Builders of packaging and assembly machines need one compact unit that switches the air for seven double-acting cylinders on command from a DeviceNet controller. The product is a solenoid valve manifold with its own bus connection. It bolts to a flat machine plate with M6 screws, indoors, among dust and occasional splashes, at 5 to 50 °C.

If the bus or the power fails, every cylinder must stay where it was last sent. The emergency stop cuts the valves' power but leaves the bus alive. A fitter must be able to work each movement by hand without power, and nobody may do so by brushing past. One valve must be replaceable without touching tubes or wires. Exhaust air must be silenced, and the silencers cleaned in place.

We make pneumatic components and assemble by hand. Each shape gets one set of tools, so whatever repeats along the row must be identical at every position.

| Item | Target or limit |
|---|---|
| Yearly volume | 10,000 manifolds |
| Air supply | 2 to 7 bar, filtered; the main's relief valve is set at 7 |
| Proof pressure | 9 bar |
| Tubes | 10 mm to the cylinders; 12 mm supply, at either end |
| Command to full valve stroke | 60 ms at most |
| Bus | DeviceNet, 125 to 500 kbit/s, addresses 0 to 63; M12 male, 5 pins, A-coded |
| Valve power | 24 V DC +10 %, M12 male, B-coded; 1.5 A at most, every coil on |
| Room, without tubes | 400 long, 300 deep, 110 mm high |
| Mass | 7.5 kg at most |
| Hand operation, power off | 30 N at most |

# The design

**Seven stations in 400 mm**

Each station has two outlets for 10 mm tube. A push-in cartridge for that tube needs a bore of about 20 mm, and with 5 mm of metal between bores that makes 25 mm. If I put the two outlets side by side, a station takes 50 mm and seven take 350. End blocks, feet and bus unit add about 188, so the row would be 538 long. I stack the outlets one above the other, 27 mm apart. The pitch becomes 25 mm, the row 175, and the whole unit about 363.

A single machined block would seal well, but mass rules it out. Solid aluminium of 175 x 166 x 57 mm weighs 4.5 kg, and two solid end blocks of 40 x 166 x 96 add 3.4. That is 7.9 kg before the passages are drilled and before any valve is fitted. I use seven identical bases instead, each cast hollow with 3 mm walls between its galleries, and clamp them between two end blocks. At 70,000 bases a year, die casting in A380 suits them. The galleries run straight through along the die's pull, and only sealing faces, their stops, threads, bores and the clip's slots are machined. The end blocks are needed at 10,000 of each hand, with thicker sections, so they are gravity die-cast in A356 with 1.2 mm of stock on machined faces.

**A spool that stays where it was sent**

A spring-return valve needs only one coil, but it moves its cylinder when the power fails. I take a five-port, two-position spool with a pilot for each direction and no spring. The friction of its seals, about 17 N by estimate, holds it. Spool and pistons weigh less than 20 g together, so it would take more than 80 g of shock to move them.

That friction also sets the drive. Air on the 11 mm end of the spool gives 95 mm² x 0.2 MPa = 19 N at 2 bar, which is hardly more than the friction. An 18 mm piston gives 51 N at 2 bar and 178 N at 7. A 22 mm piston would need half as much air again for each stroke, and so more time. The stroke is 5 mm, and each piston stops on the floor of its chamber.

Loose O-rings on the spool could be lifted from their grooves as they cross a port. I cure one nitrile skin with six lips onto the aluminium spool. The lips stand 0.15 mm a side larger than the reamed bore, and every port edge and both bore mouths have a 30 degree lead-in.

**Fourteen coils on 1.5 A**

The limit allows 36 W at 24 V, or 2.6 W a coil. A coil of that power, small enough for a 25 mm pitch, cannot push 17 N through 5 mm. It only has to open a small pilot valve, and air does the rest. The pilot's orifice is 0.6 mm and the plunger moves 0.3 mm. At 7 bar the air pushes on the 0.9 mm seat with 0.64 mm² x 0.7 MPa = 0.45 N, and a 0.7 N spring keeps it shut. I estimate 1 N of pull from a warm coil.

The coil has 360 ohms. All fourteen take 14 x 26.4 / 360 = 1.03 A at the highest voltage. After 50 ms the driver chops each coil to 60 %, which brings 1.6 W down to about 0.6 W.

Two bobbins of 14 mm do not fit side by side in a 24.5 mm valve, so they sit one above the other. Both are at the rear, where the electrics are, and pilot B's air runs forward through a passage in the body. The casings at both ends are moulded in PBT-GF30, since seats, most ducts and screw pockets come straight out of the tool.

An override button stands in each casing, 0.1 mm below its top. Pressing it 2.3 mm carries its lower seal across the piston's duct and lets supply air in. Its spring gives 20 N at full travel.

**No wires at the valves**

A loom with a lead to each valve would have to be undone at every valve change. I put a small board in each base. The boards plug into one another as the stack is built, and each valve plugs into its board from above. Two 3 mm dowels centre the valve before the contacts meet. So that all boards are alike, each takes the first two output lines and passes the others on, moved up by two. One 16-wire harness joins the first board to the bus unit.

In the bus unit an isolator separates the bus side from the valves' supply, so the emergency stop can cut one alone. Six switches under a screwed lid give 64 addresses.

**Keeping the stack tight**

Metal stops set the squeeze of the main gaskets. The joint gasket's beads go from 1.5 to 1.2 mm between bases, and the valve gasket's from 1.0 to 0.8. Inside the joint's beads about 2,300 mm² can hold supply pressure, so 9 bar parts the stack with 2.1 kN. Closing the beads takes another 2 kN by estimate. Two M5 rods at 4 N m give 4 / (0.2 x 0.005) = 4 kN each, 8 kN together, less what the drag of the lock nuts takes.

A 3 mm stamped aluminium plate shuts each end block over a cord gasket.

The cylinders' exhaust air leaves through a 3/4 inch silencer on each end block. Seven tubes of 6.5 mm bore have 232 mm² together. A silencer is narrowest round its hub, where about 145 mm² is open, so it takes both to match the tubes, and a clogged one slows the row. The porous element comes out after one centre screw.

The pilots' exhaust air has a G1/8 port on each end block. An open port would let it out unsilenced, so each takes a small bought silencer. Seven pilot vents of 0.6 mm have 2 mm² together, against 28 mm² in the stem of one silencer. Its slotted cap unscrews from the front and frees the porous element, while the body stays in the port.

Fittings, tube, the pilots' silencers, O-rings, screws, connectors and harness wire are bought.

**Order of assembly**

1. Build the valves: spool, pistons, casings with their buttons, pilots, lamp board, cover.
2. Put dowels, cartridges, clip and board in each base.
3. Lay the harness in the left block, screw its plug to the plate and shut the block.
4. Screw in the rods, stack gaskets and bases, add the right block and tighten.
5. Lay the valve gaskets and plug seals, plug in the valves and screw them down.
6. Test the bus unit, plug in the harness through its hand window and screw the unit on.
7. Fit silencers and supply fittings, then leak-test and cycle each station.

**Check against the brief**

- Volume: the bases, valve bodies and casings come from permanent tools, with one shape for all stations. Pilot gauging is the slow step: each core gets a shim chosen in 0.05 mm steps, 140,000 times a year.
- 2 to 7 bar: 51 N against 17 N at the low end. To be tested, since the friction is an estimate.
- 9 bar proof: the rods hold at most 8 kN against 4.1, but a lock nut's drag can take 1.6 of the 4 N m, which leaves 4.8 kN in all. The nuts must therefore be tightened to 4 N m above their measured drag. To be tested, above all at the block plates, which may lift a few hundredths of a millimetre off the supply room's wall. Their cord has 0.4 mm of squeeze.
- Tubes: met, with a 12 mm fitting at each end.
- 60 ms: about 40 by estimate, to be tested with the pilots' silencers fitted, as they may slow the venting.
- Bus: connector and addresses met; data rates to be tested.
- Valve current: met, 1.03 A for the coils and about 1.1 A with the lamps; at 5 °C the coils take 6 % more, still under 1.5 A. The plug is M12 male and B-coded, as asked.
- Room: met, 363 x 265 x 97 mm over feet, silencers and their screws, against 400 x 300 x 110.
- M6 mounting screws: met at the end blocks' 7 mm slots and at the bus unit's two feet. An M6 head needs 5 mm beside the screw's axis and its washer 6, so the feet's holes stand 6.7 mm from the end plate. The holes are 6.6 mm at their narrowest.
- Mass: about 6.4 kg by estimate, to be weighed.
- Hand force: 20 N of spring, up to 6 N of drag and 1 N of air make 27 N. To be tested, as the margin is thin; over 30 N, the spring must be made softer. At full travel the button's top is 2.4 mm down a 6.4 mm hole, so the fitter needs a pin or a screwdriver. If the same coil is live, air under the button adds about 21 N.
- Dust, splashes and temperature: to be tested. The rooms behind the pistons breathe to the outside, so their openings need a baffle if dust or water gets in.
- Silencing: to be tested, for the cylinders' air and for the pilots'; every exhaust port has its silencer. Cleaning in place: met, with one screw at each of the cylinders' silencers and one cap at each of the pilots'.
- Valve change: met, with three screws and no tube or wire touched.
- Brushing past: met, as the buttons lie 0.1 mm below the casings' tops, and even one left slightly proud by tolerances must be pressed down into its 6.4 mm hole to switch.
- Emergency stop: to be tested; bus and valves have separate supplies.
- Bus or power failure: the coils drop out and friction holds each spool. To be tested, with the friction.

I accept some awkward points. Changing a valve means venting the whole row. One clip frees both outlets of a station, and only with the valve off. The bus unit must come off the stack before its end plate can be opened. A longer row needs longer rods.

design.py (build123d, millimetres) builds the pieces and their assembly, and ends with product, the parts list, where each made piece names the folder of its shop programs. Its other words: bodies: what moves as one, the first standing still; joins: how the copies of a body hold; joints: a tree, each at 0 in the pose drawn; after: joints that move first; holds_by: the pair that keeps a setting, or hand, or load; stops: copies that meet at the end of a range; springs: their two ends; order: each copy with the way it comes from, and how far; show: about six seconds of the product at work; along: threaded on before the wire is fixed; yearly: how many are made in a year; spec: the ratings, loads, sizes and flows of such a product; harnesses: wires and cables with their ends, holds and runs, cut to length. Part 1 of 3:

FILE: design.py
"""Plug-in manifold of seven 5/2 double-solenoid air valves, with a DeviceNet serial unit and four silencers."""
from math import copysign, cos, radians, sin, tan
from build123d import *
from build123d.topology import SkipClean

STOCK, POUR_STOCK = 0.5, 1.2                    # left on faces that are machined: die castings, gravity castings
GASKET, FOAM, SQUEEZED, WEB, BEAD = 1, 1.3, 0.8, 0.8, 1.4       # rubber is 60 Shore A, moving seals are greased; only a gasket's beads are squeezed
THREAD_PITCH = {2.5: 0.45, 3: 0.5, 4: 0.7, 5: 0.8, 6: 1, 12: 1}
G18, G12, RP34 = (9.73, 0.907, 9, 8.8), (20.96, 1.814, 15.5, 19), (26.44, 1.814, 16.5, 24)      # ISO 228 and ISO 7-1, all parallel: diameter, pitch, depth, drill

# Bases; outlines are (y, z), and two points are the corners of a rectangle
STATIONS, PITCH, DEPTH, DECK = 7, 25, 166, 57
GASKET_Y, JOINT_GAP, JOINT_T, BASE_FLOOR = (24, 163.5), 1.2, 1.5, 4     # the gasket's step between two stops, and its beads' height
OUTLET_Z, SEAT_D, SEAT_L = (41, 14), 20, 24
SEAT_STEP, SEAL_SEAT = 19.5, 18                 # a narrower seat behind the clip's slots, which the seal passes untouched
CLIP_Y, CLIP_SLOT, CLIP_GAP, CLIP_SEAT = 17.5, 1.5, 16, 52
CLIP_T, CLIP_LEG, CLIP_TAB, CLIP_FOOT, CLIP_NOSE = 1, 3, 10, 7, 12.5
CHANNEL_A = [(27, 27), (68, 27), (68, 46), (60, 46), (60, 34), (35, 34), (35, 53), (27, 53)]
CHANNEL_B = [(27, 4), (90, 4), (90, 46), (82, 46), (82, 11), (37, 11), (37, 24), (27, 24)]
GALLERY_P = [(49, 14), (79, 14), (79, 46), (71, 46), (71, 24), (49, 24)]
GALLERY_EA, GALLERY_EB = [(38, 37), (57, 46)], [(93, 30), (105, 46)]
GALLERY_PE = [(93, 4), (160.5, 4), (160.5, 35.5), (121, 35.5), (121, 27), (93, 27)]             # the pilots' exhaust
WIRING, GALLERY_WALL = [(121, 38.5), (156, 53)], 3
GALLERIES = [GALLERY_P, GALLERY_EA, GALLERY_EB, GALLERY_PE, WIRING]
PE_Y, PE_D, PE_FLOOR = 160, 2.5, 33             # where the pilots' exhaust passes the deck
BASE_POCKETS = [[(38, 49), (46.5, 54)], [(108, 43), (116.5, 43), (116.5, 54), (103, 54), (103, 49), (108, 49)]]
BASE_DIMPLES = [([(2.5, low), (22.5, high)], 5.5) for low, high in ((2.5, 5.3), (24, 31), (50, 54.5))] + [([(159.8, 38.5), (163.2, 54.5)], 9.5)]
TIE_RODS, ROD_L, ROD_GRIP = [(43, 19), (113, 36)], 237, 9.5
BOARD_T, BOARD_Z, BOARD_Y, BOARD_W = 1.6, 42.4, (119.6, 157.2), 23.8
PIN_PITCH, STACK_Y, PLUG_Y = 2.54, 137, 152.15

# End blocks; x runs inward from the outer face
BLOCK_W, BLOCK_H, BLOCK_R, BLOCK_FLOOR, BLOCK_SOLE = 40, 96, 4, 4, -POUR_STOCK - 1
FOOT_L, FOOT_W, FOOT_H, FOOT_SLOT, FOOT_BOLT = 20, 21, 11.5, 7, 11.5
OUTER_PAD = [(5, 14), (26, 14), (26, 0), (139, 0), (139, 14), (161, 14), (161, 90.5), (5, 90.5)]   # stock under the risers, faced off
EXHAUST_PORT, SUPPLY_PORT, PE_PORT = (20, 74), (20, 40), (8.5, 20)
PILOT_PORT = (26, 11)                           # for outside pilot air; it stays blind, as these valves take theirs from P
PORTS = [(EXHAUST_PORT, RP34, 23.5), (SUPPLY_PORT, G12, 22.5), (PE_PORT, G18, 19), (PILOT_PORT, G18, 12)]       # place, thread, depth drilled
SPOT_D, SPOT_L = 28, 1                          # the supply washer's seat
PLATE_T, RECESS_Y, RECESS_TOP, RECESS_R = 3, (8, 163.5), 93.5, 8
LUMP, LUMP_R, NOOK_R = (15.5, 85), 4.5, 2.5     # the boss in the recess's upper front corner
RECESS_X = BLOCK_W - PLATE_T - JOINT_GAP / 2
BLOCK_WALL, CORD, CORD_GROOVE = 4.5, (1.6, 2), (2.5, 1.6)       # the plate bears on metal; its gasket lies in a groove
ALLEY_Y = 82                                    # the wall that ends the alley from the wiring room to the cable slot
BLOCK_CELLS = [                                 # middle lines of the walls round supply, exhaust, pilot exhaust and wiring
    [(18, 25), (ALLEY_Y, 25), (ALLEY_Y, 49), (59, 49), (59, 36), (36, 36), (36, 55), (18, 55)],
    [(18, 55), (36, 55), (36, 36), (59, 36), (59, 49), (ALLEY_Y, 49), (ALLEY_Y, 28), (107, 28), (107, 91), (18, 91)],
    [(13, 3), (107, 3), (107, 14), (ALLEY_Y, 14), (ALLEY_Y, 25), (13, 25)],
    [(107, 3), (161, 3), (161, 87), (157, 91), (107, 91), (107, 28), (ALLEY_Y, 28), (ALLEY_Y, 14), (107, 14)]]
WALL_SCREWS, BOSS_SCREWS, SCREW_LOOP = [(13, 29.5), (13, 52)], [(72, 53), *[(y, 87) for y in (34, 69, 103, 144)]], 8
PLATE_SCREWS, PLATE_THREAD = WALL_SCREWS + BOSS_SCREWS, 8
LINK_EARS = (-14.5, 16)                         # unequal, so that the link plug fits one way only
SLOT_AT, CABLE_SLOT, SLOT_R, SLOT_DRAFT = (94.75, 21), (19.5, 8), 2.5, 3        # passes the link's crimp housing, 17.8 x 5
GRIP_D, GROMMET_SQUEEZE, GROMMET_SLIT = 5, 0.15, 1              # grommet and clamp close on the link, which is 5.3 across
CLAMP_AT, CLAMP_BOSS, CLAMP_THREAD = (16, 131, 32), 10, 8       # the seat of the link's clamp
CLAMP_WALL, CLAMP_W, CLAMP_TAB, CLAMP_REACH = 1.2, 9, 1, 11

# Valve; its origin is the middle of the spool bore
VALVE_Y, VALVE_Z, VALVE_W, VALVE_TOP, BODY_L = 75, 72, 24.5, 22, 75
BODY_SOLE, CASING_SOLE, SOLE_STOP = DECK - VALVE_Z, DECK + SQUEEZED - VALVE_Z, 2.5
MOUNT_SCREWS, MOUNT_SEAT, MOUNT_THREAD = [(-9.5, -24), (9.5, 0), (-9.5, 24)], 18.7, 7.3
DOWELS, DOWEL_D, DOWEL_IN, DOWEL_OUT = [(9, -31), (9, 31)], 3, 5, 7         # they centre a valve before its plug meets the socket
PORT_PITCH, EXHAUST_Y, PORT_W, PORT_L, EXHAUST_L = 11, 20, 13, 6.5, 5
PORT_Y = [-EXHAUST_Y, -PORT_PITCH, 0, PORT_PITCH, EXHAUST_Y]    # EA, A, P, B, EB from the front
RAMP_L, RAMP_ANGLE, MOUTH_L = 1.1, 30, 0.5      # lead-ins for the seals: both edges of each port, both mouths of the bore
BORE, STROKE, STEM_D, SPIGOT_D, SPIGOT_L = 11, 5, 7, 4, 2.7
LAND_D, LAND_L, SEAL_GAP, SKIN, LIP, SQUEEZE = 10.2, 7.2, 3.5, 0.9, (1.4, 0.4), 0.15            # rubber bonded on the spool
GROOVE_W, SMALL_GROOVE, PISTON_SQUEEZE = 2, 1.3, 0.2
PISTON_D, PISTON_L, CHAMBER_L, END_SEAL = 18, 4, 8.7, 25.3      # 38 N at 1.5 bar against 17 N of friction
SHOULDER = BODY_L / 2 - CHAMBER_L + STROKE / 2
PASSAGE_D, PASSAGE_Z, SUPPLY_X, SIGNAL_X = 4, 13, 2.5, -4       # pilot supply, and pilot B to the front
CASING_SCREWS, CASING_THREAD = [(8.75, 18.25), (-8.75, -10.5)], 7.8
FRONT_L, FRONT_BUTTON, FRONT_SEATS, CHIN = 23, 18.5, (20, 18), (4.5, 7.2)
FIELD, FIELD_L = [(-4, 4), (4, 11)], 0.3        # sunk in the front casing's face
REAR_L, REAR_BUTTON, REAR_SEAT, BOSS_L = 15, 11, 6, 8
DUCT_D, DUCT_TIP, DUCT_X, OUT_Z, FEED_D, FEED_Z = 1.9, 1, 1.6, 6.85, 1.6, 11.7
RISER, RISER_D, RISER_BALL, BALL_SUNK, BALL_SEAT = (0.4, 16.6), 2.4, 2.5, 2, (2.48, 4)          # the ball's seat is reamed
BUTTON_BORE, BUTTON_FLOOR, BUTTON_TRAVEL = 6.4, -4, 2.3
WAIST_D, BUTTON_LAND, BUTTON_GROOVE, BUTTON_SEALS, BUTTON_ROOTS = 2.8, 6.15, 1.8, (8, 15.4), (3.7, 3.8)        # 17 % of squeeze
BUTTON_TIP = BUTTON_FLOOR + BUTTON_TRAVEL + 0.04
STOPPER_D, STOPPER_L, STOPPER_OFF, STOPPER_X, STOPPER_Z = 1.5, 10, 2.25, -4.6, 17.95            # above both seals, in the open air
COVER_L, COVER_WALL, BARB = 36, 1.75, 0.5
LENS, LENS_X, LENS_Y, LENS_STEM, LENS_REACH = (9, 7), 5.5, 31, 2.6, 5.9

# Pilots; z runs rearward from the casing's boss
PILOT_MID, PILOT_OFF, POCKET_D, POCKET_L, SEAL_ROOM, SEAT_H, LIFT = 4, 9, 10.3, 4.2, 1.9, 1, 0.3
ORIFICE, ORIFICE_LAND, BITE = 0.6, 0.9, 0.05    # supply seat and vent; each sinks by BITE into its pad and opens by 0.25
PILOT_Z = (PILOT_MID - PILOT_OFF, PILOT_MID + PILOT_OFF)        # A below, B above
IRON_T, IRON_W, IRON_H, PILOT_SCREW_X = 1.5, 20, 31, 4.3
TUBE_ID, TUBE_OD, NOSE_L, COIL_D, COIL_L, FLANGE_T = 6, 7.8, 2.8, 13.6, 12, 1
YOKE_Z, TUBE_WAIST = IRON_T + COIL_L + 2 * FLANGE_T, 7
POSTS, POST_D, POST_Z, PIN_D, LAMP_Z = [(-3.6, 4), (3.6, 4)], 3.2, YOKE_Z + 2, 1, YOKE_Z + 3.7
LEAD_X, LEAD_SLOT, LEAD_D = 2.3, 0.8, 0.4       # the winding's ends, each in a slot of the flange and the post
PLUNGER_L, PLUNGER_D, NECK_D, NECK_L = 9.5, 5.8, 4.8, 3.5
PAD_D, PAD_L, PAD_SUNK = 2.2, 1, 0.3            # 80 Shore A
PLUNGER_Z = SEAT_H - POCKET_L - PAD_SUNK - BITE
CORE_Z, SHIM = PLUNGER_Z + PLUNGER_L + LIFT, 0.3                # the shim is chosen in steps of 0.05, gauged from the seat, to give the lift
VENT_D, CORE_SPIGOT, CORE_END, VENT_SOCKET = 1.5, 2.9, 22.4, (7, 4.5, 1.6)      # the cover's socket: outside, the seal's room and its depth
LAMP_T, LAMP_W, LAMP_H, TONGUE, COIL_OHMS = 1, 19.5, 31, (9.2, 2.5), 360
SHROUD, SHROUD_Z = (10.2, 5.1), (-25, -12.3)    # the valve's plug; its heights are the valve's

# Silencer; z runs outward from the port's face
STEM_IN, HEX_Z, HEX_AF, RIM_Z, RIM_D, SLEEVE_Z = 12.2, 9, 36, (21, 28), 46, 25
GAUGE_L, USEFUL_L, TAPER = 9.5, 14.5, 1 / 16    # ISO 7-1 R3/4: hand-tight at the gauge length, then 1.5 turns of a spanner
HUB_Z, HUB_TOP, HUB_THREAD = 12.5, 36, 13
SLEEVE_D, SLEEVE_T, SLEEVE_L = 41, 0.6, 66
SLOT_ROWS, SLOT_COLUMNS, SLOT_PITCH, SLOT_FIRST, SLOT_SIZE = 6, 5, 9.5, 9, (17.5, 4.2)
CAP_T, CAP_H, CAP_R, CAP_HOLE = 0.8, 6, 1.6, 6.4

# Serial unit; its origin is on the floor, in the end block's outer face
SERIAL_Y, SERIAL_L, SERIAL_W, SERIAL_H, SERIAL_R, SERIAL_WALL = 77, 65, 66, 56, 4, 3.5
FLANGE_Y, FLANGE_W, FLANGE_Z, FLANGE_THREAD = 46.5, 6, (9, 45), 11      # behind the unit; its two screws are reached from outside
SERIAL_SCREWS, END_SCREWS, END_WALL = [(40, 16), (40, 38)], [(-21.5, 30), (21.5, 30)], 4.5
HAND_WINDOW = [(-13, 8), (25, 8), (25, 24.5), (6.5, 24.5), (6.5, 38), (-13, 38)]                # to unplug the link
PLUGS, EARTH = [(-50, 42.5), (-50, 17.5)], (-20, 17)
END_L, LUG_X, LUG_D, LUG_H, LUG_HOLE = 9, 16, 13, 12, 7.3      # for M6: the hole narrows to 6.6, and a washer clears the plate
END_BOSS, END_THREAD, M3_THREAD = 9, 9.5, 5.8
LID_AT, LID_SIZE, LID_T, LID_SUNK, LID_SCREW = (-33, 2), (33, 48), 1.2, 2, (0, -16)
OPENING_Y, OPENING, WINDOW_Y, WINDOW = 5.5, (26, 27), 3, (19, 5)
MAIN_Z, MAIN_X, MAIN_W = 41, (-64.5, -5), 60    # the serial board
BOARD_POST, POST_L = (-26, 13), 6               # holds the board and earths it
NOTCH = (-42, -16)                              # the corner of its notch, through which the bus's leads turn down
BUS_HEADER, POWER_HEADER, LINK_HEADER = (-60.5, -5), (-38, -17.5), (-10, -2)    # they hang under the board
M12_IN, M12_PIN_R = 6, 2.5                      # a panel plug's stem and its circle of pins (IEC 61076-2-101)

# Tubes: outside, bore, reach from the front face, droop
TUBES = {"stub": (10, 6.5, 37, 1), "short": (10, 6.5, 44, 6), "middle": (10, 6.5, 54, 5), "long": (10, 6.5, 63, 8),
         "straight": (10, 6.5, 57, 0.5), "left": (12, 8, 84, 32), "right": (12, 8, 103, 8)}
OUTLET_TUBES = (["stub"] * 5 + ["short", "straight"], ["long", "middle", "short", "middle", "short", "short", "straight"])
COLLAR_OUT, TUBE_IN, FITTING_OUT, SEAL_T = 6, 20, 11, 2 - SPOT_L

X, Y, Z = Vector(1, 0, 0), Vector(0, 1, 0), Vector(0, 0, 1)
ADD, CUT, KEEP = Mode.ADD, Mode.SUBTRACT, Mode.INTERSECT


# ---- Features

def corners(points, r=0):
    """Corners (u, v, radius) of an outline."""
    if len(points) == 2:
        (a, b), (c, d) = points
        points = [(a, b), (c, b), (c, d), (a, d)]
    return [(*p, r)[:3] for p in points]


def centred(u, v, w, h):
    return [(u - w / 2, v - h / 2), (u + w / 2, v + h / 2)]


def inset(points, by):
    """A rectangle, or an anticlockwise outline, with its edges moved inward."""
    if len(points) == 2:
        (a, b), (c, d) = points
        return [(a + by, b + by), (c - by, d - by)]
    p = [Vector(q) for q in points]
    inward = [Z.cross(b - a).normalized() for a, b in zip(p, p[1:] + p[:1])]
    return [tuple(q + (m + n) * by / (1 + m.dot(n)))[:2] for q, m, n in zip(p, inward[-1:] + inward, inward)]


def prism(plane, points, depth, angle=0, r=0, mode=CUT):
    """An outline drawn out along the plane's normal, narrowing by the draft angle."""
    points = corners(points, r)
    with BuildSketch() as outline:
        Polygon(*[p[:2] for p in points], align=None)
        for u, v, radius in points:
            if radius:
                fillet(outline.vertices().sort_by_distance((u, v, 0))[0], radius)
    way = plane.z_dir * (1 if depth > 0 else -1)
    solid = Solid.extrude((plane * outline.sketch).face(), way * abs(depth))
    if angle:
        solid = solid.draft([f for f in solid.faces() if abs(f.normal_at().dot(way)) < 0.5], Plane(plane.origin, z_dir=way), angle)
    add(solid, mode=mode)


def cords(plane, outlines, width, depth, mode):
    """A net of strips along the edges of outlines."""
    with BuildSketch() as net:
        for outline in outlines:
            p = [Vector(q[:2]) for q in corners(outline)]
            for a, b in zip(p, p[1:] + p[:1]):
                add(Plane((a + b) / 2, x_dir=b - a) * SlotCenterToCenter((b - a).length, width, mode=Mode.PRIVATE))
    add(Solid.extrude((plane * net.sketch).face(), plane.z_dir * depth), mode=mode)


def block(x, y, z, mode=CUT):
    with Locations((min(x), min(y), min(z))):
        Box(abs(x[1] - x[0]), abs(y[1] - y[0]), abs(z[1] - z[0]), align=Align.MIN, mode=mode)


def turned(profile, at=(0, 0, 0), way=Z, mode=ADD):
    """A profile of (diameter, height) revolved about an axis."""
    face = Face(Wire.make_polygon([(d / 2, 0, h) for d, h in profile]))
    add(Plane(at, z_dir=way) * Solid.revolve(face, 360, Axis.Z), mode=mode)


def pin(at, way, d, length, angle=0, mode=CUT):
    """A round hole or boss, narrowing by the draft angle."""
    turned([(0, 0), (d, 0), (d - 2 * length * tan(radians(angle)), length), (0, length)], at, way, mode)


def tapped(at, way, d, depth):
    """A blind thread, and its core hole two pitches deeper."""
    core, end = d - THREAD_PITCH[d], depth + 2 * THREAD_PITCH[d]
    turned([(0, 0), (d, 0), (d, depth), (core, depth), (core, end), (0, end + 0.3 * core)], at, way, CUT)


def groove(at, outer, root, width):
    """Profile points of a seal groove, in rising order."""
    return [(outer, at - width / 2), (root, at - width / 2), (root, at + width / 2), (outer, at + width / 2)]


def flat(outline, thickness, windows=(), holes=(), r=1.5):
    """A flat piece on z = 0, with windows and holes (x, y, diameter)."""
    with BuildPart() as p:
        prism(Plane.XY, outline, thickness, r=r, mode=ADD)
        for window in windows:
            prism(Plane.XY, window, thickness, r=r)
        for x, y, d in holes:
            pin((x, y, 0), Z, d, thickness)
    return p.part


def revolved(profile):
    with BuildPart() as p:
        turned(profile)
    return p.part


def ring(bore, outer, length, z=0):
    return revolved([(bore, z), (outer, z), (outer, z + length), (bore, z + length)])


# ---- Stack

PLUG_WINDOW = centred(0, PLUG_Y, 13, 7)


def deck_cores():
    top = Plane.XY.offset(DECK + STOCK)
    for y in PORT_Y:
        prism(top, centred(0, VALVE_Y + y, PORT_W, PORT_L), -14, 2, 2)
    prism(top, PLUG_WINDOW, -7, 3, 1.5)


def outlet_cores():
    for z in OUTLET_Z:
        pin((0, 0, z), Y, SEAT_D - 0.6, SEAT_STEP - STOCK, 1)
        pin((0, SEAT_STEP - STOCK, z), Y, SEAL_SEAT - 0.6, SEAT_L - SEAT_STEP, 1)
        pin((0, SEAT_L - STOCK, z), Y, 10, 6, 3)


def base_casting():
    side, wide = Plane.YZ.offset(PITCH / 2 + STOCK), PITCH + 2 * STOCK
    with BuildPart() as p:
        prism(side, [(-5, 0), (DEPTH, DECK + 5)], -wide, 1, mode=ADD)
        block((-wide, wide), (0, DEPTH), (0, DECK + STOCK), KEEP)
        for channel in (CHANNEL_A, CHANNEL_B):
            prism(side, channel, BASE_FLOOR + STOCK - wide, 2, 2)
        for gallery in GALLERIES:
            prism(side, gallery, -wide, 2, 2)
        for pocket in BASE_POCKETS:
            prism(side.offset(-wide), pocket, wide - 6.5, 2, 1.5)
        prism(side, [(BOARD_Y[0] - 0.4, BOARD_Z - 0.3), (BOARD_Y[1] + 0.4, BOARD_Z + BOARD_T + 0.3)], -wide, 0.5)
        for y, z in TIE_RODS:
            pin((wide / 2, y, z), -X, 7, wide, 1.5)
        for s in (-1, 1):
            for dimple, depth in BASE_DIMPLES:
                prism(Plane.YZ.offset(s * wide / 2), dimple, -s * depth, 4, 1)
        outlet_cores()
        deck_cores()
    return p.part


def make_base():
    half = PITCH / 2
    with BuildPart() as p:
        add(base_casting())
        block((-half, half), (0, DEPTH), (0, DECK), KEEP)
        for s in (-1, 1):
            block((s * (half - JOINT_GAP / 2), s * half), GASKET_Y, (0, DECK))
            block((s * (CLIP_GAP / 2 - 0.5), s * half), (CLIP_Y - CLIP_SLOT / 2, CLIP_Y + CLIP_SLOT / 2), (0, DECK))
        block((-half, half), (CLIP_Y - CLIP_SLOT / 2, CLIP_Y + CLIP_SLOT / 2), (CLIP_SEAT, DECK))
        for z in OUTLET_Z:
            turned([(0, 0), (SEAT_D + 1, 0), (SEAT_D, 0.5), (SEAT_D, SEAT_STEP), (SEAL_SEAT + 1, SEAT_STEP), (SEAL_SEAT, SEAT_STEP + 0.5 / tan(radians(RAMP_ANGLE))),
                    (SEAL_SEAT, SEAT_L), (0, SEAT_L)], (0, 0, z), Y, CUT)
        for x, y in MOUNT_SCREWS:
            tapped((x, VALVE_Y + y, DECK), -Z, 3, MOUNT_THREAD)
        for x, y in DOWELS:
            pin((x, VALVE_Y + y, DECK), -Z, DOWEL_D - 0.02, DOWEL_IN + 0.6)
        turned([(0, DECK), (PE_D, DECK), (PE_D, PE_FLOOR), (0, PE_FLOOR - 0.3 * PE_D)], (0, PE_Y, 0), mode=CUT)
    return p.part


JOINT_OUTLINE = [(GASKET_Y[0] + 0.2, 0.5), (GASKET_Y[1] - 0.2, DECK - 0.1)]
ROD_HOLES = [(y, z, 5.5) for y, z in TIE_RODS]


def make_joint_gasket():
    """A thin web, and a bead along the middle of each wall: 2 kN close it, and the rods give 8."""
    rooms = [CHANNEL_A, CHANNEL_B, *GALLERIES[:-1], [(BOARD_Y[0], WIRING[0][1]), (BOARD_Y[1], WIRING[1][1])]]
    with BuildPart() as p:
        add(Pos(0, 0, (JOINT_T - WEB) / 2) * flat(JOINT_OUTLINE, WEB, GALLERIES, ROD_HOLES))
        cords(Plane.XY, [inset(room, -GALLERY_WALL / 2) for room in rooms], BEAD, JOINT_T, ADD)
    return p.part


CLIP_BEND, LEG_X = DECK - 0.6, CLIP_GAP / 2 + 0.1
CLIP_SIDE = [(LEG_X, CLIP_SEAT, 0.5), (LEG_X, OUTLET_Z[1] - 1.5, 0), (LEG_X - BARB, OUTLET_Z[1] - 2.7, 0.5), (LEG_X + 0.3, CLIP_FOOT, 0.5),
             (LEG_X + CLIP_LEG, CLIP_FOOT, 1), (LEG_X + CLIP_LEG, CLIP_BEND - 1.2, 1), (CLIP_TAB / 2, CLIP_BEND - 1.2, 0.5), (CLIP_TAB / 2, CLIP_BEND, 0)]
CLIP_OUTLINE = [(s * x, z, r) for s in (1, -1) for x, z, r in CLIP_SIDE[::s]]


def make_clip():
    """A fork astride both cartridges of a station; it snaps under the lower one, and has a tab to pull it by."""
    back, front, top, nose = CLIP_T / 2, -CLIP_T / 2, CLIP_BEND + 2 * CLIP_T, CLIP_NOSE - CLIP_Y
    with BuildPart() as p:
        prism(Plane.XZ.offset(-back), CLIP_OUTLINE, CLIP_T, mode=ADD)
        prism(Plane.YZ.offset(-CLIP_TAB / 2), [(back, CLIP_BEND - 1), (back, top, 2 * CLIP_T), (nose, top), (nose, top - CLIP_T),
                                               (front, top - CLIP_T, CLIP_T), (front, CLIP_BEND - 1)], CLIP_TAB, mode=ADD)
    return p.part


def recess(less=0):
    front, rear, top, y, z = RECESS_Y[0] + less, RECESS_Y[1] - less, RECESS_TOP - less, LUMP[0] + less, LUMP[1] - less
    return [(front, -10, 0), (rear, -10, 0), (rear, top, RECESS_R - less), (y, top, NOOK_R - less), (y, z, LUMP_R + less), (front, z, NOOK_R - less)]


def port_cores(s=1):
    for (x, z), (_, _, _, drill), depth in PORTS:
        pin((s * x, 0, z), Y, drill - 2 * POUR_STOCK, depth - 0.5, 1.5)


SCREW_LOOPS = [centred(y, z, SCREW_LOOP, SCREW_LOOP) for y, z in BOSS_SCREWS]


def block_casting(left):
    """Drawn as the left block; the right one is its mirror image, with plain holes for the rods."""
    inner, deep = Plane.YZ.offset(BLOCK_W + POUR_STOCK), RECESS_X + POUR_STOCK - BLOCK_FLOOR
    with BuildPart() as p:
        prism(inner, [(-5, BLOCK_SOLE), (DEPTH, BLOCK_H)], -BLOCK_W - POUR_STOCK, 1, mode=ADD)
        block((0, 2 * BLOCK_W), (0, DEPTH), (-5, BLOCK_H), KEEP)
        fillet([e for e in p.edges() if e.center().Z > 1 and e.center().X < BLOCK_W], BLOCK_R)
        for y in (0, DEPTH - 1 - FOOT_W):
            prism(Plane.YZ.offset(BLOCK_R), [(y - (y == 0) * 5, BLOCK_SOLE + 0.7), (y + FOOT_W, FOOT_H + 0.3)], -BLOCK_R - FOOT_L, 1, mode=ADD)
            slot = [(-FOOT_BOLT + FOOT_SLOT / 2, y + (FOOT_W + s * FOOT_SLOT) / 2, FOOT_SLOT / 2 - 0.2) for s in (-1, 1)]
            prism(Plane.XY.offset(BLOCK_SOLE), slot + [(-FOOT_L - 1, v + s * 0.3, 0) for (_, v, _), s in zip(slot[::-1], (1, -1))], FOOT_H + 4)
        block((-2 * FOOT_L, BLOCK_W), (-9, 0), (-5, BLOCK_H))
        prism(Plane.YZ, OUTER_PAD, -POUR_STOCK, 10, 2, ADD)
        prism(inner, recess(POUR_STOCK), RECESS_X - BLOCK_W, 3)
        for cell in BLOCK_CELLS:
            prism(Plane.YZ.offset(RECESS_X + POUR_STOCK), inset(cell, BLOCK_WALL / 2), -deep, 1.7, 2.5)
        for y, z in TIE_RODS:
            pin((BLOCK_FLOOR, y, z), X, 14.5, deep, 1.7, ADD)
        for loop in SCREW_LOOPS:
            prism(Plane.YZ.offset(BLOCK_FLOOR), inset(loop, -3), deep, 1.7, 4, ADD)
        port_cores()
        if left:
            prism(Plane.YZ.offset(-POUR_STOCK), centred(*SLOT_AT, *CABLE_SLOT), POUR_STOCK + BLOCK_FLOOR, SLOT_DRAFT, SLOT_R)
            pin((BLOCK_FLOOR, *CLAMP_AT[1:]), X, CLAMP_BOSS, CLAMP_AT[0] + POUR_STOCK - BLOCK_FLOOR, 3, ADD)
            for y, z in SERIAL_SCREWS:
                pin((BLOCK_FLOOR, SERIAL_Y + y, z), X, 10, FLANGE_THREAD + 1, 3, ADD)
        else:
            for y, z in TIE_RODS:
                pin((RECESS_X + POUR_STOCK, y, z), -X, 7, RECESS_X + 2 * POUR_STOCK, 1.1)
    return p.part if left else mirror(p.part, Plane.YZ)


def make_end_block(left):
    s = 1 if left else -1
    with BuildPart() as p:
        add(block_casting(left))
        block((-s * FOOT_L, s * BLOCK_W), (0, DEPTH), (0, BLOCK_H), KEEP)
        prism(Plane.YZ, inset(OUTER_PAD, -1), -2 * s * POUR_STOCK)
        prism(Plane.YZ.offset(s * RECESS_X), recess(), s * BLOCK_W)
        cords(Plane.YZ.offset(s * RECESS_X), BLOCK_CELLS + SCREW_LOOPS, CORD_GROOVE[0], -s * CORD_GROOVE[1], CUT)
        for (x, z), (d, _, thread_l, drill), depth in PORTS:
            pin((s * x, 0, z), Y, d, thread_l)
            pin((s * x, 0, z), Y, drill, depth)
        pin((s * SUPPLY_PORT[0], 0, SUPPLY_PORT[1]), Y, SPOT_D, SPOT_L)
        for y, z in PLATE_SCREWS:
            tapped((s * RECESS_X, y, z), -s * X, 3, PLATE_THREAD)
        if left:
            for y, z in TIE_RODS:
                tapped((RECESS_X, y, z), -X, 5, ROD_GRIP + 1.5)
            for y, z in SERIAL_SCREWS:
                tapped((0, SERIAL_Y + y, z), X, 4, FLANGE_THREAD)
            pin(CLAMP_AT, X, CLAMP_BOSS, POUR_STOCK)
            tapped(CLAMP_AT, -X, 4, CLAMP_THREAD)
    return p.part


LINK_Z = BOARD_Z + BOARD_T + PIN_PITCH
LINK_SCREWS = [(STACK_Y + y, LINK_Z) for y in LINK_EARS]
PLATE_OUTLINE, PLATE_SINK = [(y, max(z, 0.5), r or 2) for y, z, r in recess(0.3)], 6.8
PLATE_WINDOWS = [[(38.5, 38.5), (56.5, 46)], [(71, 27.5), (79, 46)], [(93, 30.5), (104.5, 46)], [(93, 5.3), (104.5, 11.7)],    # EA, P, EB, PE
                 centred(STACK_Y, LINK_Z, 22, 6.6)]


def make_block_plate(left):
    """Shuts an end block's rooms; countersunk on the side of the valves. The left one carries the link plug."""
    with BuildPart() as p:
        add(flat(PLATE_OUTLINE, PLATE_T, PLATE_WINDOWS, ROD_HOLES))
        for y, z in PLATE_SCREWS + LINK_SCREWS * left:
            turned([(0, 0), (PLATE_SINK, 0), (3.4, (PLATE_SINK - 3.4) / 2), (3.4, PLATE_T), (0, PLATE_T)], (y, z, PLATE_T * left), -Z if left else Z, CUT)
    return p.part


def make_block_gasket():
    with BuildPart() as p:
        cords(Plane.XY, BLOCK_CELLS + SCREW_LOOPS, *CORD, ADD)
    return p.part


def make_grommet():
    """Opens at its slit to go over the link, and wedges in the cable slot; the serial housing covers its rim."""
    with BuildPart() as p:
        prism(Plane.XY, inset(centred(0, 0, *CABLE_SLOT), -GROMMET_SQUEEZE), BLOCK_FLOOR, SLOT_DRAFT, SLOT_R + GROMMET_SQUEEZE, ADD)
        turned([(0, 0), (GRIP_D + 1, 0), (GRIP_D, 1), (GRIP_D, BLOCK_FLOOR - 1), (GRIP_D + 1, BLOCK_FLOOR), (0, BLOCK_FLOOR)], mode=CUT)
        block((-GROMMET_SLIT / 2, GROMMET_SLIT / 2), (0, CABLE_SLOT[1]), (0, BLOCK_FLOOR))
    return p.part


STATION_OUTLINE = [(-BOARD_W / 2, BOARD_Y[0]), (BOARD_W / 2, BOARD_Y[1])]


def make_station_board():
    return flat(STATION_OUTLINE, BOARD_T, r=0)


# ---- Valve

def spool_core(s):
    end = BODY_L / 2 + STOCK
    pin((0, s * end, 0), -s * Y, PISTON_D - 0.7, CHAMBER_L, 1.5)
    pin((0, s * (end - CHAMBER_L), 0), -s * Y, BORE - 0.6, end - CHAMBER_L, 1)
    for x in (SUPPLY_X, SIGNAL_X):
        pin((x, s * end, PASSAGE_Z), -s * Y, PASSAGE_D - 0.3, 10, 3)


def pockets(listed, side, angle):
    """Cores from one side of the valve; each is listed as side, x of the floor, outline."""
    for s, floor, outline in listed:
        if s == side:
            prism(Plane.YZ.offset(s * VALVE_W / 2), outline, floor - s * VALVE_W / 2, angle, 0.8)


BODY_POCKETS = [(side, floor, [(s * a, low), (s * b, high)]) for s in (-1, 1) for side, floor, a, b, low, high in [
    (1, 8.75, 4.5, 26, -11.5, 19.9), (1, 6.3, 4.5, 26, 11, 19.9), (1, -4.5, 21, 26, 16.4, 19.9), (1, 6.3, 28, 35, 9, 14.5),
    (-1, -7.8, 28.5, 35, 7.5, 19.9), (-1, 4.5, 28.5, 35, 16.4, 19.9), (-1, -7.6, 16, 20.6, 11, 16.4),
    (1, 7.3, 23.5, 29.7, -2, 2)]]               # the last lets the room behind a piston breathe
BODY_POCKETS += [(-1, -8.75, [(-19, -11.5), (19, 19.9)]), (-1, -7.6, [(-19, 11), (19, 19.9)]), (-1, 4, [(-19, 16.4), (19, 19.9)])]


def sole_port(y):
    """The middle and the half length of a port, in the casting's sole."""
    less = (PORT_L - EXHAUST_L) * (abs(y) == EXHAUST_Y)
    return y - copysign(less / 2, y), (PORT_L + 0.4 - less) / 2


def body_casting():
    half, end, sole = VALVE_W / 2, BODY_L / 2 + STOCK, BODY_SOLE - STOCK
    with BuildPart() as p:
        block((-half, half), (-end, end), (sole, VALVE_TOP + STOCK), ADD)
        for y, half_l in map(sole_port, PORT_Y):
            prism(Plane.XY.offset(sole), centred(0, y, PORT_W + 0.4, 2 * half_l), 9.4 - sole, 2, 1.5)
        for s in (-1, 1):
            pockets(BODY_POCKETS, s, 2)
            spool_core(s)
            prism(Plane.XY.offset(sole), [(-5.5, s * 26), (5, s * 34)], 4.5, 4, 1.5)
    return p.part


RAMP_D, MOUTH_D = (BORE + 2 * length * tan(radians(RAMP_ANGLE)) for length in (RAMP_L, MOUTH_L))
RAMPS = [y + half_l + 0.25 - RAMP_L for y, half_l in map(sole_port, PORT_Y)]    # the wide end of each port's rear lead-in; the front ones mirror them


def make_valve_body():
    end = BODY_L / 2
    with BuildPart() as p:
        add(body_casting())
        block((-PITCH, PITCH), (-end, end), (BODY_SOLE, VALVE_TOP), KEEP)
        block((-PITCH, PITCH), (SOLE_STOP - end, end - SOLE_STOP), (BODY_SOLE, CASING_SOLE))
        pin((0, -end, 0), Y, BORE, BODY_L)
        for x in (SUPPLY_X, SIGNAL_X):
            pin((x, -end, PASSAGE_Z), Y, PASSAGE_D, BODY_L)
        pin((SUPPLY_X, 0, 0), Z, 3, PASSAGE_Z)
        for s in (-1, 1):
            turned([(0, 0), (PISTON_D + 0.8, 0), (PISTON_D, 0.7), (PISTON_D, CHAMBER_L), (MOUTH_D, CHAMBER_L), (BORE, CHAMBER_L + MOUTH_L), (0, CHAMBER_L + MOUTH_L)],
                   (0, s * end, 0), -s * Y, CUT)
            for y in RAMPS:
                turned([(0, y), (RAMP_D, y), (BORE, y + RAMP_L), (0, y + RAMP_L)], way=s * Y, mode=CUT)
            for x, z in CASING_SCREWS:
                tapped((x, s * end, z), -s * Y, 2.5, CASING_THREAD)
        for x, y in MOUNT_SCREWS:
            pin((x, y, BODY_SOLE), Z, 3.4, VALVE_TOP - BODY_SOLE)
            pin((x, y, MOUNT_SEAT), Z, 6.2, VALVE_TOP - MOUNT_SEAT)
        for x, y in DOWELS:
            turned([(0, 0), (DOWEL_D + 1.6, 0), (DOWEL_D + 0.2, 0.7), (DOWEL_D + 0.2, DOWEL_OUT - 0.3), (0, DOWEL_OUT - 0.3)], (x, y, CASING_SOLE), Z, CUT)
    return p.part


def beaded(outline, windows, holes):
    """A thin web with a bead round each window (x, y, width, height, radius)."""
    with BuildPart() as p:
        add(Pos(0, 0, (GASKET - WEB) / 2) * flat(outline, WEB, holes=holes, r=0.6))
        for more, mode in ((BEAD, ADD), (0, CUT)):
            with BuildSketch():
                for x, y, w, h, r in windows:
                    with Locations((x, y)):
                        Circle(r + more) if w == 2 * r else RectangleRounded(w + 2 * more, h + 2 * more, r + more)
            extrude(amount=GASKET, mode=mode)
    return p.part


def make_valve_gasket():
    return beaded(centred(0, 0, VALVE_W - 0.2, BODY_L - 2 * SOLE_STOP - 0.4), [(0, y, PORT_W, PORT_L + 0.4, 2) for y in PORT_Y],
                  [(x, y, 3.1) for x, y in MOUNT_SCREWS + DOWELS])


PLUG_FRAME = [(-6.5, VALVE_Y + BODY_L / 2 + REAR_L - 0.5), (6.5, PLUG_Y + 3.4)]
PLUG_SEAL = [inset(PLUG_FRAME, -3.5)[0], (10, PE_Y + 4.5)], [PLUG_FRAME], [(0, PE_Y, PE_D)]


def make_plug_seal():
    """Self-adhesive foam on the base, round its window and the pilot cover's slot; it keeps the pilots' exhaust apart from them."""
    return flat(PLUG_SEAL[0], FOAM, *PLUG_SEAL[1:])


WAISTS, RUBBER_END = [(LAND_L / 2 - PORT_PITCH, PORT_PITCH - LAND_L / 2), (PORT_PITCH + LAND_L / 2, END_SEAL - 1.8)], END_SEAL + 1


def lands(under=0, lips=()):
    """Profile from the spool's middle to the rubber's end: the rubber's outside, or the metal under it."""
    stem, land, crest = STEM_D - 2 * under, LAND_D - 2 * under, BORE + 2 * SQUEEZE
    steps = [(WAISTS[0][1] + under, stem, land), (WAISTS[1][0] - under, land, stem), (WAISTS[1][1] + under, stem, land)]
    points = [(d, y) for y, *ds in steps for d in ds] + [(land, RUBBER_END)]
    points += [(d, y + s * w / 2) for y in lips for s in (-1, 1) for d, w in zip((land, crest), LIP)]
    return sorted(points, key=lambda point: point[1])


def whole(half):
    return [(d, -y) for d, y in half[::-1]] + half


def spool_half():
    """The end land guides the spool; the spigot is knurled."""
    land = BORE - 0.15
    return [*lands(SKIN), (land, RUBBER_END), (land, SHOULDER),
            (SPIGOT_D, SHOULDER), (SPIGOT_D, SHOULDER + SPIGOT_L - 0.3), (SPIGOT_D - 0.6, SHOULDER + SPIGOT_L), (0, SHOULDER + SPIGOT_L)]


def make_spool():
    return revolved(whole(spool_half()))


def make_spool_seal():
    """Cured on the spool, so that no port can lift a lip; the end lips keep the exhaust's pressure off the pistons."""
    return revolved(whole(lands(0, (PORT_PITCH - SEAL_GAP / 2, PORT_PITCH + SEAL_GAP / 2, END_SEAL))) + whole(lands(SKIN))[::-1])


def make_piston():
    outer, hole = PISTON_D - 0.25, SPIGOT_D - 0.1
    return revolved([(0, SPIGOT_L + 0.3), (hole, SPIGOT_L + 0.3), (hole, 0), (outer, 0),
                     *groove(PISTON_L / 2, outer, PISTON_D - 2 * (1.5 - PISTON_SQUEEZE), GROOVE_W), (outer, PISTON_L),
                     (12.4, PISTON_L), (12.2, 2), (7.2, 2), (7, PISTON_L), (0, PISTON_L)])


CASING = [(-VALVE_W / 2, CASING_SOLE), (VALVE_W / 2, VALVE_TOP)]


FRONT_POCKETS = [
    (1, 4.5, [(-20.8, -5.5), (-17, -11.8), (-3, -11.8), (-3, 14.2), (-20.8, 14.2)]), (1, 3.7, [(-14, -5), (-3, 14.2)]),
    (1, -5.8, [(-19.5, -7.7), (-17, -11.8), (-3, -11.8), (-3, -7.7)]), (-1, -6, [(-20.8, -6.2), (-3, 19.8)]), (-1, -4.6, [(-20.8, -6.2), (-9, 19.8)]),
    (-1, -0.5, [(-3, 14.3), (-14, 5.6), (-14, 19.8), (-3, 19.8)]), (-1, -0.5, [(-3, 8), (-14, -0.7), (-14, -6.2), (-3, -6.2)]), (-1, 5.8, [(-14, 15.7), (-3, 19.8)])]
REAR_POCKETS = [
    (1, 4.5, [(3, -11.8), (13.2, 14.2)]), (1, -5, [(3, -11.8), (13.2, -7.7)]), (-1, -7.2, [(3, -6.2), (13.2, 19.8)]),
    (-1, -4.6, [(3, -6.2), (13.2, 10.8)]), (-1, -4.6, [(3, 15.4), (13.2, 19.8)]), (-1, -0.5, [(3, -6.2), (6.6, 10.8)]), (-1, 5, [(3, 15.7), (6.6, 19.8)])]


def side_cores(side, listed, button):
    pockets(listed, side, 0.6)
    if side < 0:
        pin((STOPPER_X, button - copysign(STOPPER_OFF, button), STOPPER_Z), X, STOPPER_D, STOPPER_L)


def override_core(button):
    pin((0, button, VALVE_TOP), -Z, BUTTON_BORE, VALVE_TOP - BUTTON_FLOOR, 0.5)


def casing(s, length, button, listed):
    """What both casings share; s is the way from the joint face along y."""
    with BuildPart() as p:
        prism(Plane.XZ, CASING, -s * length, 0.5, 0.6, ADD)
        prism(Plane.XZ, inset(CASING, 1), -s * SQUEEZED, r=0.6)
        override_core(s * button)
        pin((DUCT_X, 0, FEED_Z), s * Y, FEED_D, button, 0.55)
        pin((DUCT_X, 0, OUT_Z), s * Y, DUCT_D, button - 4.5, 0.55)
        pin((DUCT_X, 0, OUT_Z), s * Y, DUCT_TIP, button)            # small where the button's seal crosses it
        for side in (-1, 1):
            side_cores(side, listed, s * button)
        for x, z in CASING_SCREWS:
            pin((x, 0, z), s * Y, 2.7, length, -0.55)
    return p.part


SLANT, SLANT_D = (Vector(SIGNAL_X, -SQUEEZED, PASSAGE_Z), Vector(0, -FRONT_BUTTON, BUTTON_FLOOR + 3)), 2.4


def front_moulding():
    half, face = VALVE_W / 2, -FRONT_L
    with BuildPart() as p:
        add(casing(-1, FRONT_L, FRONT_BUTTON, FRONT_POCKETS))
        prism(Plane.YZ.offset(-half), [(face, CASING_SOLE + CHIN[1]), (face, CASING_SOLE), (face + CHIN[0], CASING_SOLE)], VALVE_W)
        for (x, z), seat in zip(CASING_SCREWS, FRONT_SEATS):
            s = 1 if x > 0 else -1
            prism(Plane.XZ.offset(FRONT_L), centred(x + 2 * s, z + 2 * s, 10, 10), seat - FRONT_L, 1, 2.5)
        prism(Plane.XZ.offset(FRONT_L), centred(half, CASING_SOLE, 5, 14), FRONT_SEATS[1] - FRONT_L, 1, 1)
        prism(Plane.XZ.offset(FRONT_L), FIELD, -FIELD_L, 10, 0.6)
        prism(Plane.XZ.offset(FRONT_L), centred(0, CASING_SOLE, CLIP_TAB + 2, 2.4), -9, 1, 0.5)     # room for a clip that is put in back to front
    return p.part


def make_front_casing():
    way = (SLANT[1] - SLANT[0]).normalized()
    with BuildPart() as p:
        add(front_moulding())
        pin(SLANT[0] - way, way, SLANT_D, (SLANT[1] - SLANT[0]).length)     # pilot B's air, to the foot of the override
    return p.part


BOSS_Y = REAR_L + BOSS_L
BARB_AT = [(REAR_L + 2.5, PILOT_MID - 3), (REAR_L + 6, PILOT_MID + 3)]


BOSS, BOSS_POCKET = inset(CASING, COVER_WALL + 0.2), [(5.5, 2.1), (8.8, 2.1), (8.8, 8.5), (6.5, 8.5), (5.5, 5)]


def riser_core():
    """Takes the supply to both pilots; a ball is pressed into its mouth."""
    pin((*RISER, BOSS[1][1]), -Z, RISER_D, BOSS[1][1] - PILOT_Z[0] + 1, 0.5)


def signal_core():
    """Pilot B's air, to the body."""
    pin((SIGNAL_X - 1, 0, PASSAGE_Z), Y, DUCT_D, BOSS_Y - POCKET_L + 1, 0.55)


def rear_moulding():
    (_, low), (side, high) = BOSS
    cut = 7
    with BuildPart() as p:
        add(casing(1, REAR_L, REAR_BUTTON, REAR_POCKETS))
        prism(Plane.XZ.offset(-REAR_L), [(s * x, z) for s in (1, -1) for x, z in [(side - cut, low), (side, low + cut), (side, high - cut), (side - cut, high)][::s]],
              -BOSS_L, 1, 1, ADD)
        for s in (-1, 1):
            (a, z0), (b, z1) = BARB_AT
            prism(Plane.XY.offset(z0), [(s * (side - 1), a), (s * (side + 0.2 + BARB), a), (s * (side + 0.2 + BARB), a + 0.8), (s * (side - 0.2), b), (s * (side - 1), b)], z1 - z0, mode=ADD)
            pin((s * PILOT_SCREW_X, BOSS_Y, PILOT_MID), -Y, 1.9, 7)
            for t in (-1, 1):
                prism(Plane.XZ.offset(-BOSS_Y), [(s * x, PILOT_MID + t * z) for x, z in BOSS_POCKET[::s * t]], BOSS_L, 1, 1)
        for z in PILOT_Z:                       # one polished pin forms the seal's shoulder, the seat and its orifice
            turned([(POCKET_D, 0), (POCKET_D, SEAL_ROOM), (TUBE_OD + 0.5, SEAL_ROOM), (TUBE_OD + 0.4, POCKET_L), (3, POCKET_L), (ORIFICE_LAND, POCKET_L - SEAT_H),
                    (ORIFICE, POCKET_L - SEAT_H), (ORIFICE, BOSS_Y - RISER[1]), (0, BOSS_Y - RISER[1]), (0, 0)], (0, BOSS_Y, z), -Y, CUT)
        riser_core()
        signal_core()
        prism(Plane.XZ.offset(SEAL_ROOM - BOSS_Y), [(-4.95, PILOT_Z[1] - 0.9), (-3, PILOT_Z[1] + 0.9)], POCKET_L - SEAL_ROOM, r=0.4)
        pin((3, BOSS_Y - SEAL_ROOM, BUTTON_FLOOR + 0.9), -Y, FEED_D, BOSS_Y - SEAL_ROOM - REAR_BUTTON, 0.55)    # pilot A to the foot of the override
        prism(Plane.XZ.offset(-BOSS_Y), centred(0, PILOT_MID, 3.6, 4.6), POCKET_L, 1, 0.8)
        for x, z in CASING_SCREWS:
            pin((x, REAR_L, z), -Y, 4.9, REAR_L - REAR_SEAT, 0.5)
    return p.part


FEED_DRILL = FEED_D - 0.2


def make_rear_casing():
    with BuildPart() as p:
        add(rear_moulding())
        pin((DUCT_X, 0, FEED_Z), Y, FEED_DRILL, RISER[1])       # on from the override's supply to the riser
        pin((*RISER, BOSS[1][1]), -Z, *BALL_SEAT)
    return p.part


def make_casing_gasket():
    rounds = [(0, 0, PISTON_D + 0.8), (SUPPLY_X, PASSAGE_Z, PASSAGE_D), (SIGNAL_X, PASSAGE_Z, PASSAGE_D)]
    return beaded(inset(CASING, 1.15), [(x, z, d, d, d / 2) for x, z, d in rounds], [(x, z, 2.6) for x, z in CASING_SCREWS])

def make_button():
    """The override: its lower seal crosses the piston's duct, from pilot air below to supply air above."""
    d, lower, foot, tip, top = BUTTON_BORE - 0.3, BUTTON_BORE - 0.5, BUTTON_BORE - 0.8, BUTTON_TIP, VALVE_TOP - 0.1
    (a, b), (c, e) = [(z - BUTTON_GROOVE / 2, z + BUTTON_GROOVE / 2) for z in BUTTON_SEALS]
    stop = STOPPER_Z - STOPPER_D / 2
    steps = [(foot, BUTTON_LAND, a), (BUTTON_ROOTS[0], a, b), (lower, b, b + 0.9), (WAIST_D, b + 0.9, c - 0.9), (foot, c - 0.9, c), (BUTTON_ROOTS[1], c, e),
             (d, e, stop), (WAIST_D, stop, stop + STOPPER_D + BUTTON_TRAVEL), (d, stop + STOPPER_D + BUTTON_TRAVEL, top)]
    return revolved([(0, tip), (2.9, tip), (3.1, BUTTON_LAND), *[(size, z) for size, *ends in steps for z in ends], (2.2, top), (1.2, top - 0.5), (0, top - 0.5)])


BUTTON_SPRING = 0.7, 5.4, BUTTON_LAND - BUTTON_FLOOR            # wire, outside, fitted length
PLUNGER_SPRING = 0.35, 5.6, NECK_L + LIFT


def make_spring(wire, outer, length):
    return ring(outer - 2 * wire, outer, length)


COVER_Y = VALVE_Y + BODY_L / 2 + REAR_L
FLUE_Y, FLUE_W, SOCKET_Y = PE_Y - COVER_Y, 5.2, BOSS_L + LAMP_Z + LAMP_T + 0.1      # the flue takes both pilots' exhaust down to the base


def cover_slot():
    prism(Plane.XY.offset(CASING_SOLE), [(-5.5, -2), (5.5, FLUE_Y - FLUE_W / 2 - 0.2)], 3, r=1)
    pin((0, FLUE_Y, CASING_SOLE), Z, PE_D + 0.2, PILOT_Z[1] + 1 - CASING_SOLE, 0.5)


def lens_holes():
    for s in (-1, 1):
        pin((s * LENS_X, LENS_Y, VALVE_TOP), -Z, LENS_STEM + 0.1, 3)


def snap_window(s):
    (a, low), (b, high) = BARB_AT
    prism(Plane.YZ.offset(s * VALVE_W / 2), [(a - REAR_L - 0.1, low - 0.4), (b - REAR_L + 0.4, high + 0.4)], -s * 3)


def make_pilot_cover():
    half = VALVE_W / 2
    with BuildPart() as p:
        prism(Plane.XZ, [(-half, CASING_SOLE - 5), CASING[1]], -COVER_L, 0.5, 0.8, ADD)
        prism(Plane.YZ.offset(-half), [(0, CASING_SOLE), (COVER_L, CASING_SOLE), (COVER_L, VALVE_TOP, 2.5), (0, VALVE_TOP)], VALVE_W, mode=KEEP)
        prism(Plane.XZ, inset(CASING, COVER_WALL), COVER_WALL - COVER_L, 0.5, 0.5)
        back, (outer, room, deep) = COVER_L - COVER_WALL, VENT_SOCKET
        prism(Plane.XZ.offset(-back), [(-FLUE_W / 2, CASING_SOLE + 1), (FLUE_W / 2, PILOT_Z[1])], back - FLUE_Y + FLUE_W / 2, 0.5, mode=ADD)
        for z in PILOT_Z:
            pin((0, back, z), -Y, outer, back - SOCKET_Y, 0.5, ADD)
            turned([(0, 0), (room + 0.6, 0), (room, 0.4), (room, deep), (CORE_SPIGOT + 0.3, deep), (CORE_SPIGOT + 0.3, deep + 0.8), (VENT_D, deep + 0.8),
                    (VENT_D, FLUE_Y - SOCKET_Y), (0, FLUE_Y - SOCKET_Y)], (0, SOCKET_Y, z), Y, CUT)
        cover_slot()
        lens_holes()
        for s in (-1, 1):
            snap_window(s)
    return p.part


def make_lens():
    """Its stem ends in a facet that turns the lamp's light upward."""
    with BuildPart() as p:
        with BuildSketch():
            SlotOverall(*LENS)
        extrude(amount=1.6, taper=4)
        fillet(p.edges().group_by(Axis.Z)[-1], 1.1)
        pin((0, 0, 0), -Z, LENS_STEM, LENS_REACH, 0.6, ADD)
        r = LENS_STEM / 2
        prism(Plane.YZ.offset(-r), [(0.5 - r, -LENS_REACH), (r, -LENS_REACH), (r, LENS_STEM - 0.5 - LENS_REACH)], LENS_STEM)
    return p.part


# ---- Pilots

IRON = centred(0, 0, IRON_W, IRON_H)
SCREW_HOLES = [(s * PILOT_SCREW_X, 0, 2.4) for s in (-1, 1)]
POLE_HOLES = SCREW_HOLES + [(0, s * PILOT_OFF, TUBE_OD + 0.2) for s in (-1, 1)]
COIL_PINS = [(x, s * (y - PILOT_OFF)) for s in (-1, 1) for x, y in POSTS]
YOKE_HOLES = SCREW_HOLES + [(0, s * PILOT_OFF, CORE_SPIGOT + 0.2) for s in (-1, 1)] + [(x, y, POST_D + 0.4) for x, y in COIL_PINS]


def make_pole_plate():
    return flat(IRON, IRON_T, holes=POLE_HOLES, r=1)


def make_yoke():
    a, b, leg = IRON_W / 2, IRON_W / 2 - IRON_T, IRON_T - YOKE_Z
    with BuildPart() as p:
        prism(Plane.XZ.offset(-IRON_H / 2), [(-a, leg), (-b, leg), (-b, 0, IRON_T), (b, 0, IRON_T), (b, leg), (a, leg),
                                             (a, IRON_T, 2 * IRON_T), (-a, IRON_T, 2 * IRON_T)], IRON_H, mode=ADD)
        for x, y, d in YOKE_HOLES:
            pin((x, y, 0), Z, d, IRON_T)
    return p.part


PIN_Z = YOKE_Z - FLANGE_T / 2


def make_bobbin():
    a, b, rim, mouth = IRON_T + FLANGE_T, YOKE_Z - FLANGE_T, COIL_D + 0.4, TUBE_ID + 0.18
    with BuildPart() as p:
        turned([(TUBE_ID, TUBE_WAIST), (mouth, -NOSE_L), (TUBE_OD - 0.6, -NOSE_L), (TUBE_OD, 0.8 - NOSE_L), (TUBE_OD, IRON_T), (rim, IRON_T), (rim, a), (TUBE_OD, a),
                (TUBE_OD, b), (rim, b), (rim, YOKE_Z), (mouth, YOKE_Z)])
        for x, y in POSTS:
            pin((x, y, YOKE_Z), Z, POST_D, POST_Z - YOKE_Z, 1, ADD)
            pin((x, y, PIN_Z), Z, PIN_D, POST_Z - PIN_Z)
            block([copysign(LEAD_X + s * LEAD_SLOT / 2, x) for s in (-1, 1)], (y - 0.6, rim), (b, POST_Z))
    return p.part


def make_coil_pin():
    return ring(0, PIN_D, 6.5, PIN_Z)


def make_coil():
    """Its two ends rise through the bobbin's slots, and are wrapped round the bare pins and soldered."""
    wrap = POST_Z + 0.1 - IRON_T - FLANGE_T
    with BuildPart() as p:
        add(ring(TUBE_OD, COIL_D, COIL_L))
        for x, y in POSTS:
            pin((copysign(LEAD_X, x), y, COIL_L), Z, LEAD_D, wrap + LEAD_D - COIL_L, mode=ADD)
            block((copysign(LEAD_X, x), x - copysign(PIN_D / 2 + 0.1, x)), (y - 0.15, y + 0.15), (wrap, wrap + LEAD_D), ADD)
            add(Pos(x, y, 0) * ring(PIN_D, PIN_D + 2 * LEAD_D, 1, wrap))
    return p.part


CORE_SEAL, NOZZLE_Z = YOKE_Z - 2.5, CORE_Z - PAD_SUNK - BITE
CORE_D, CORE_ROOT, NOZZLE_D, VENT_Z = TUBE_ID - 0.1, TUBE_ID - 1.5, ORIFICE_LAND + 2 * (CORE_Z - NOZZLE_Z), CORE_Z + 1.7
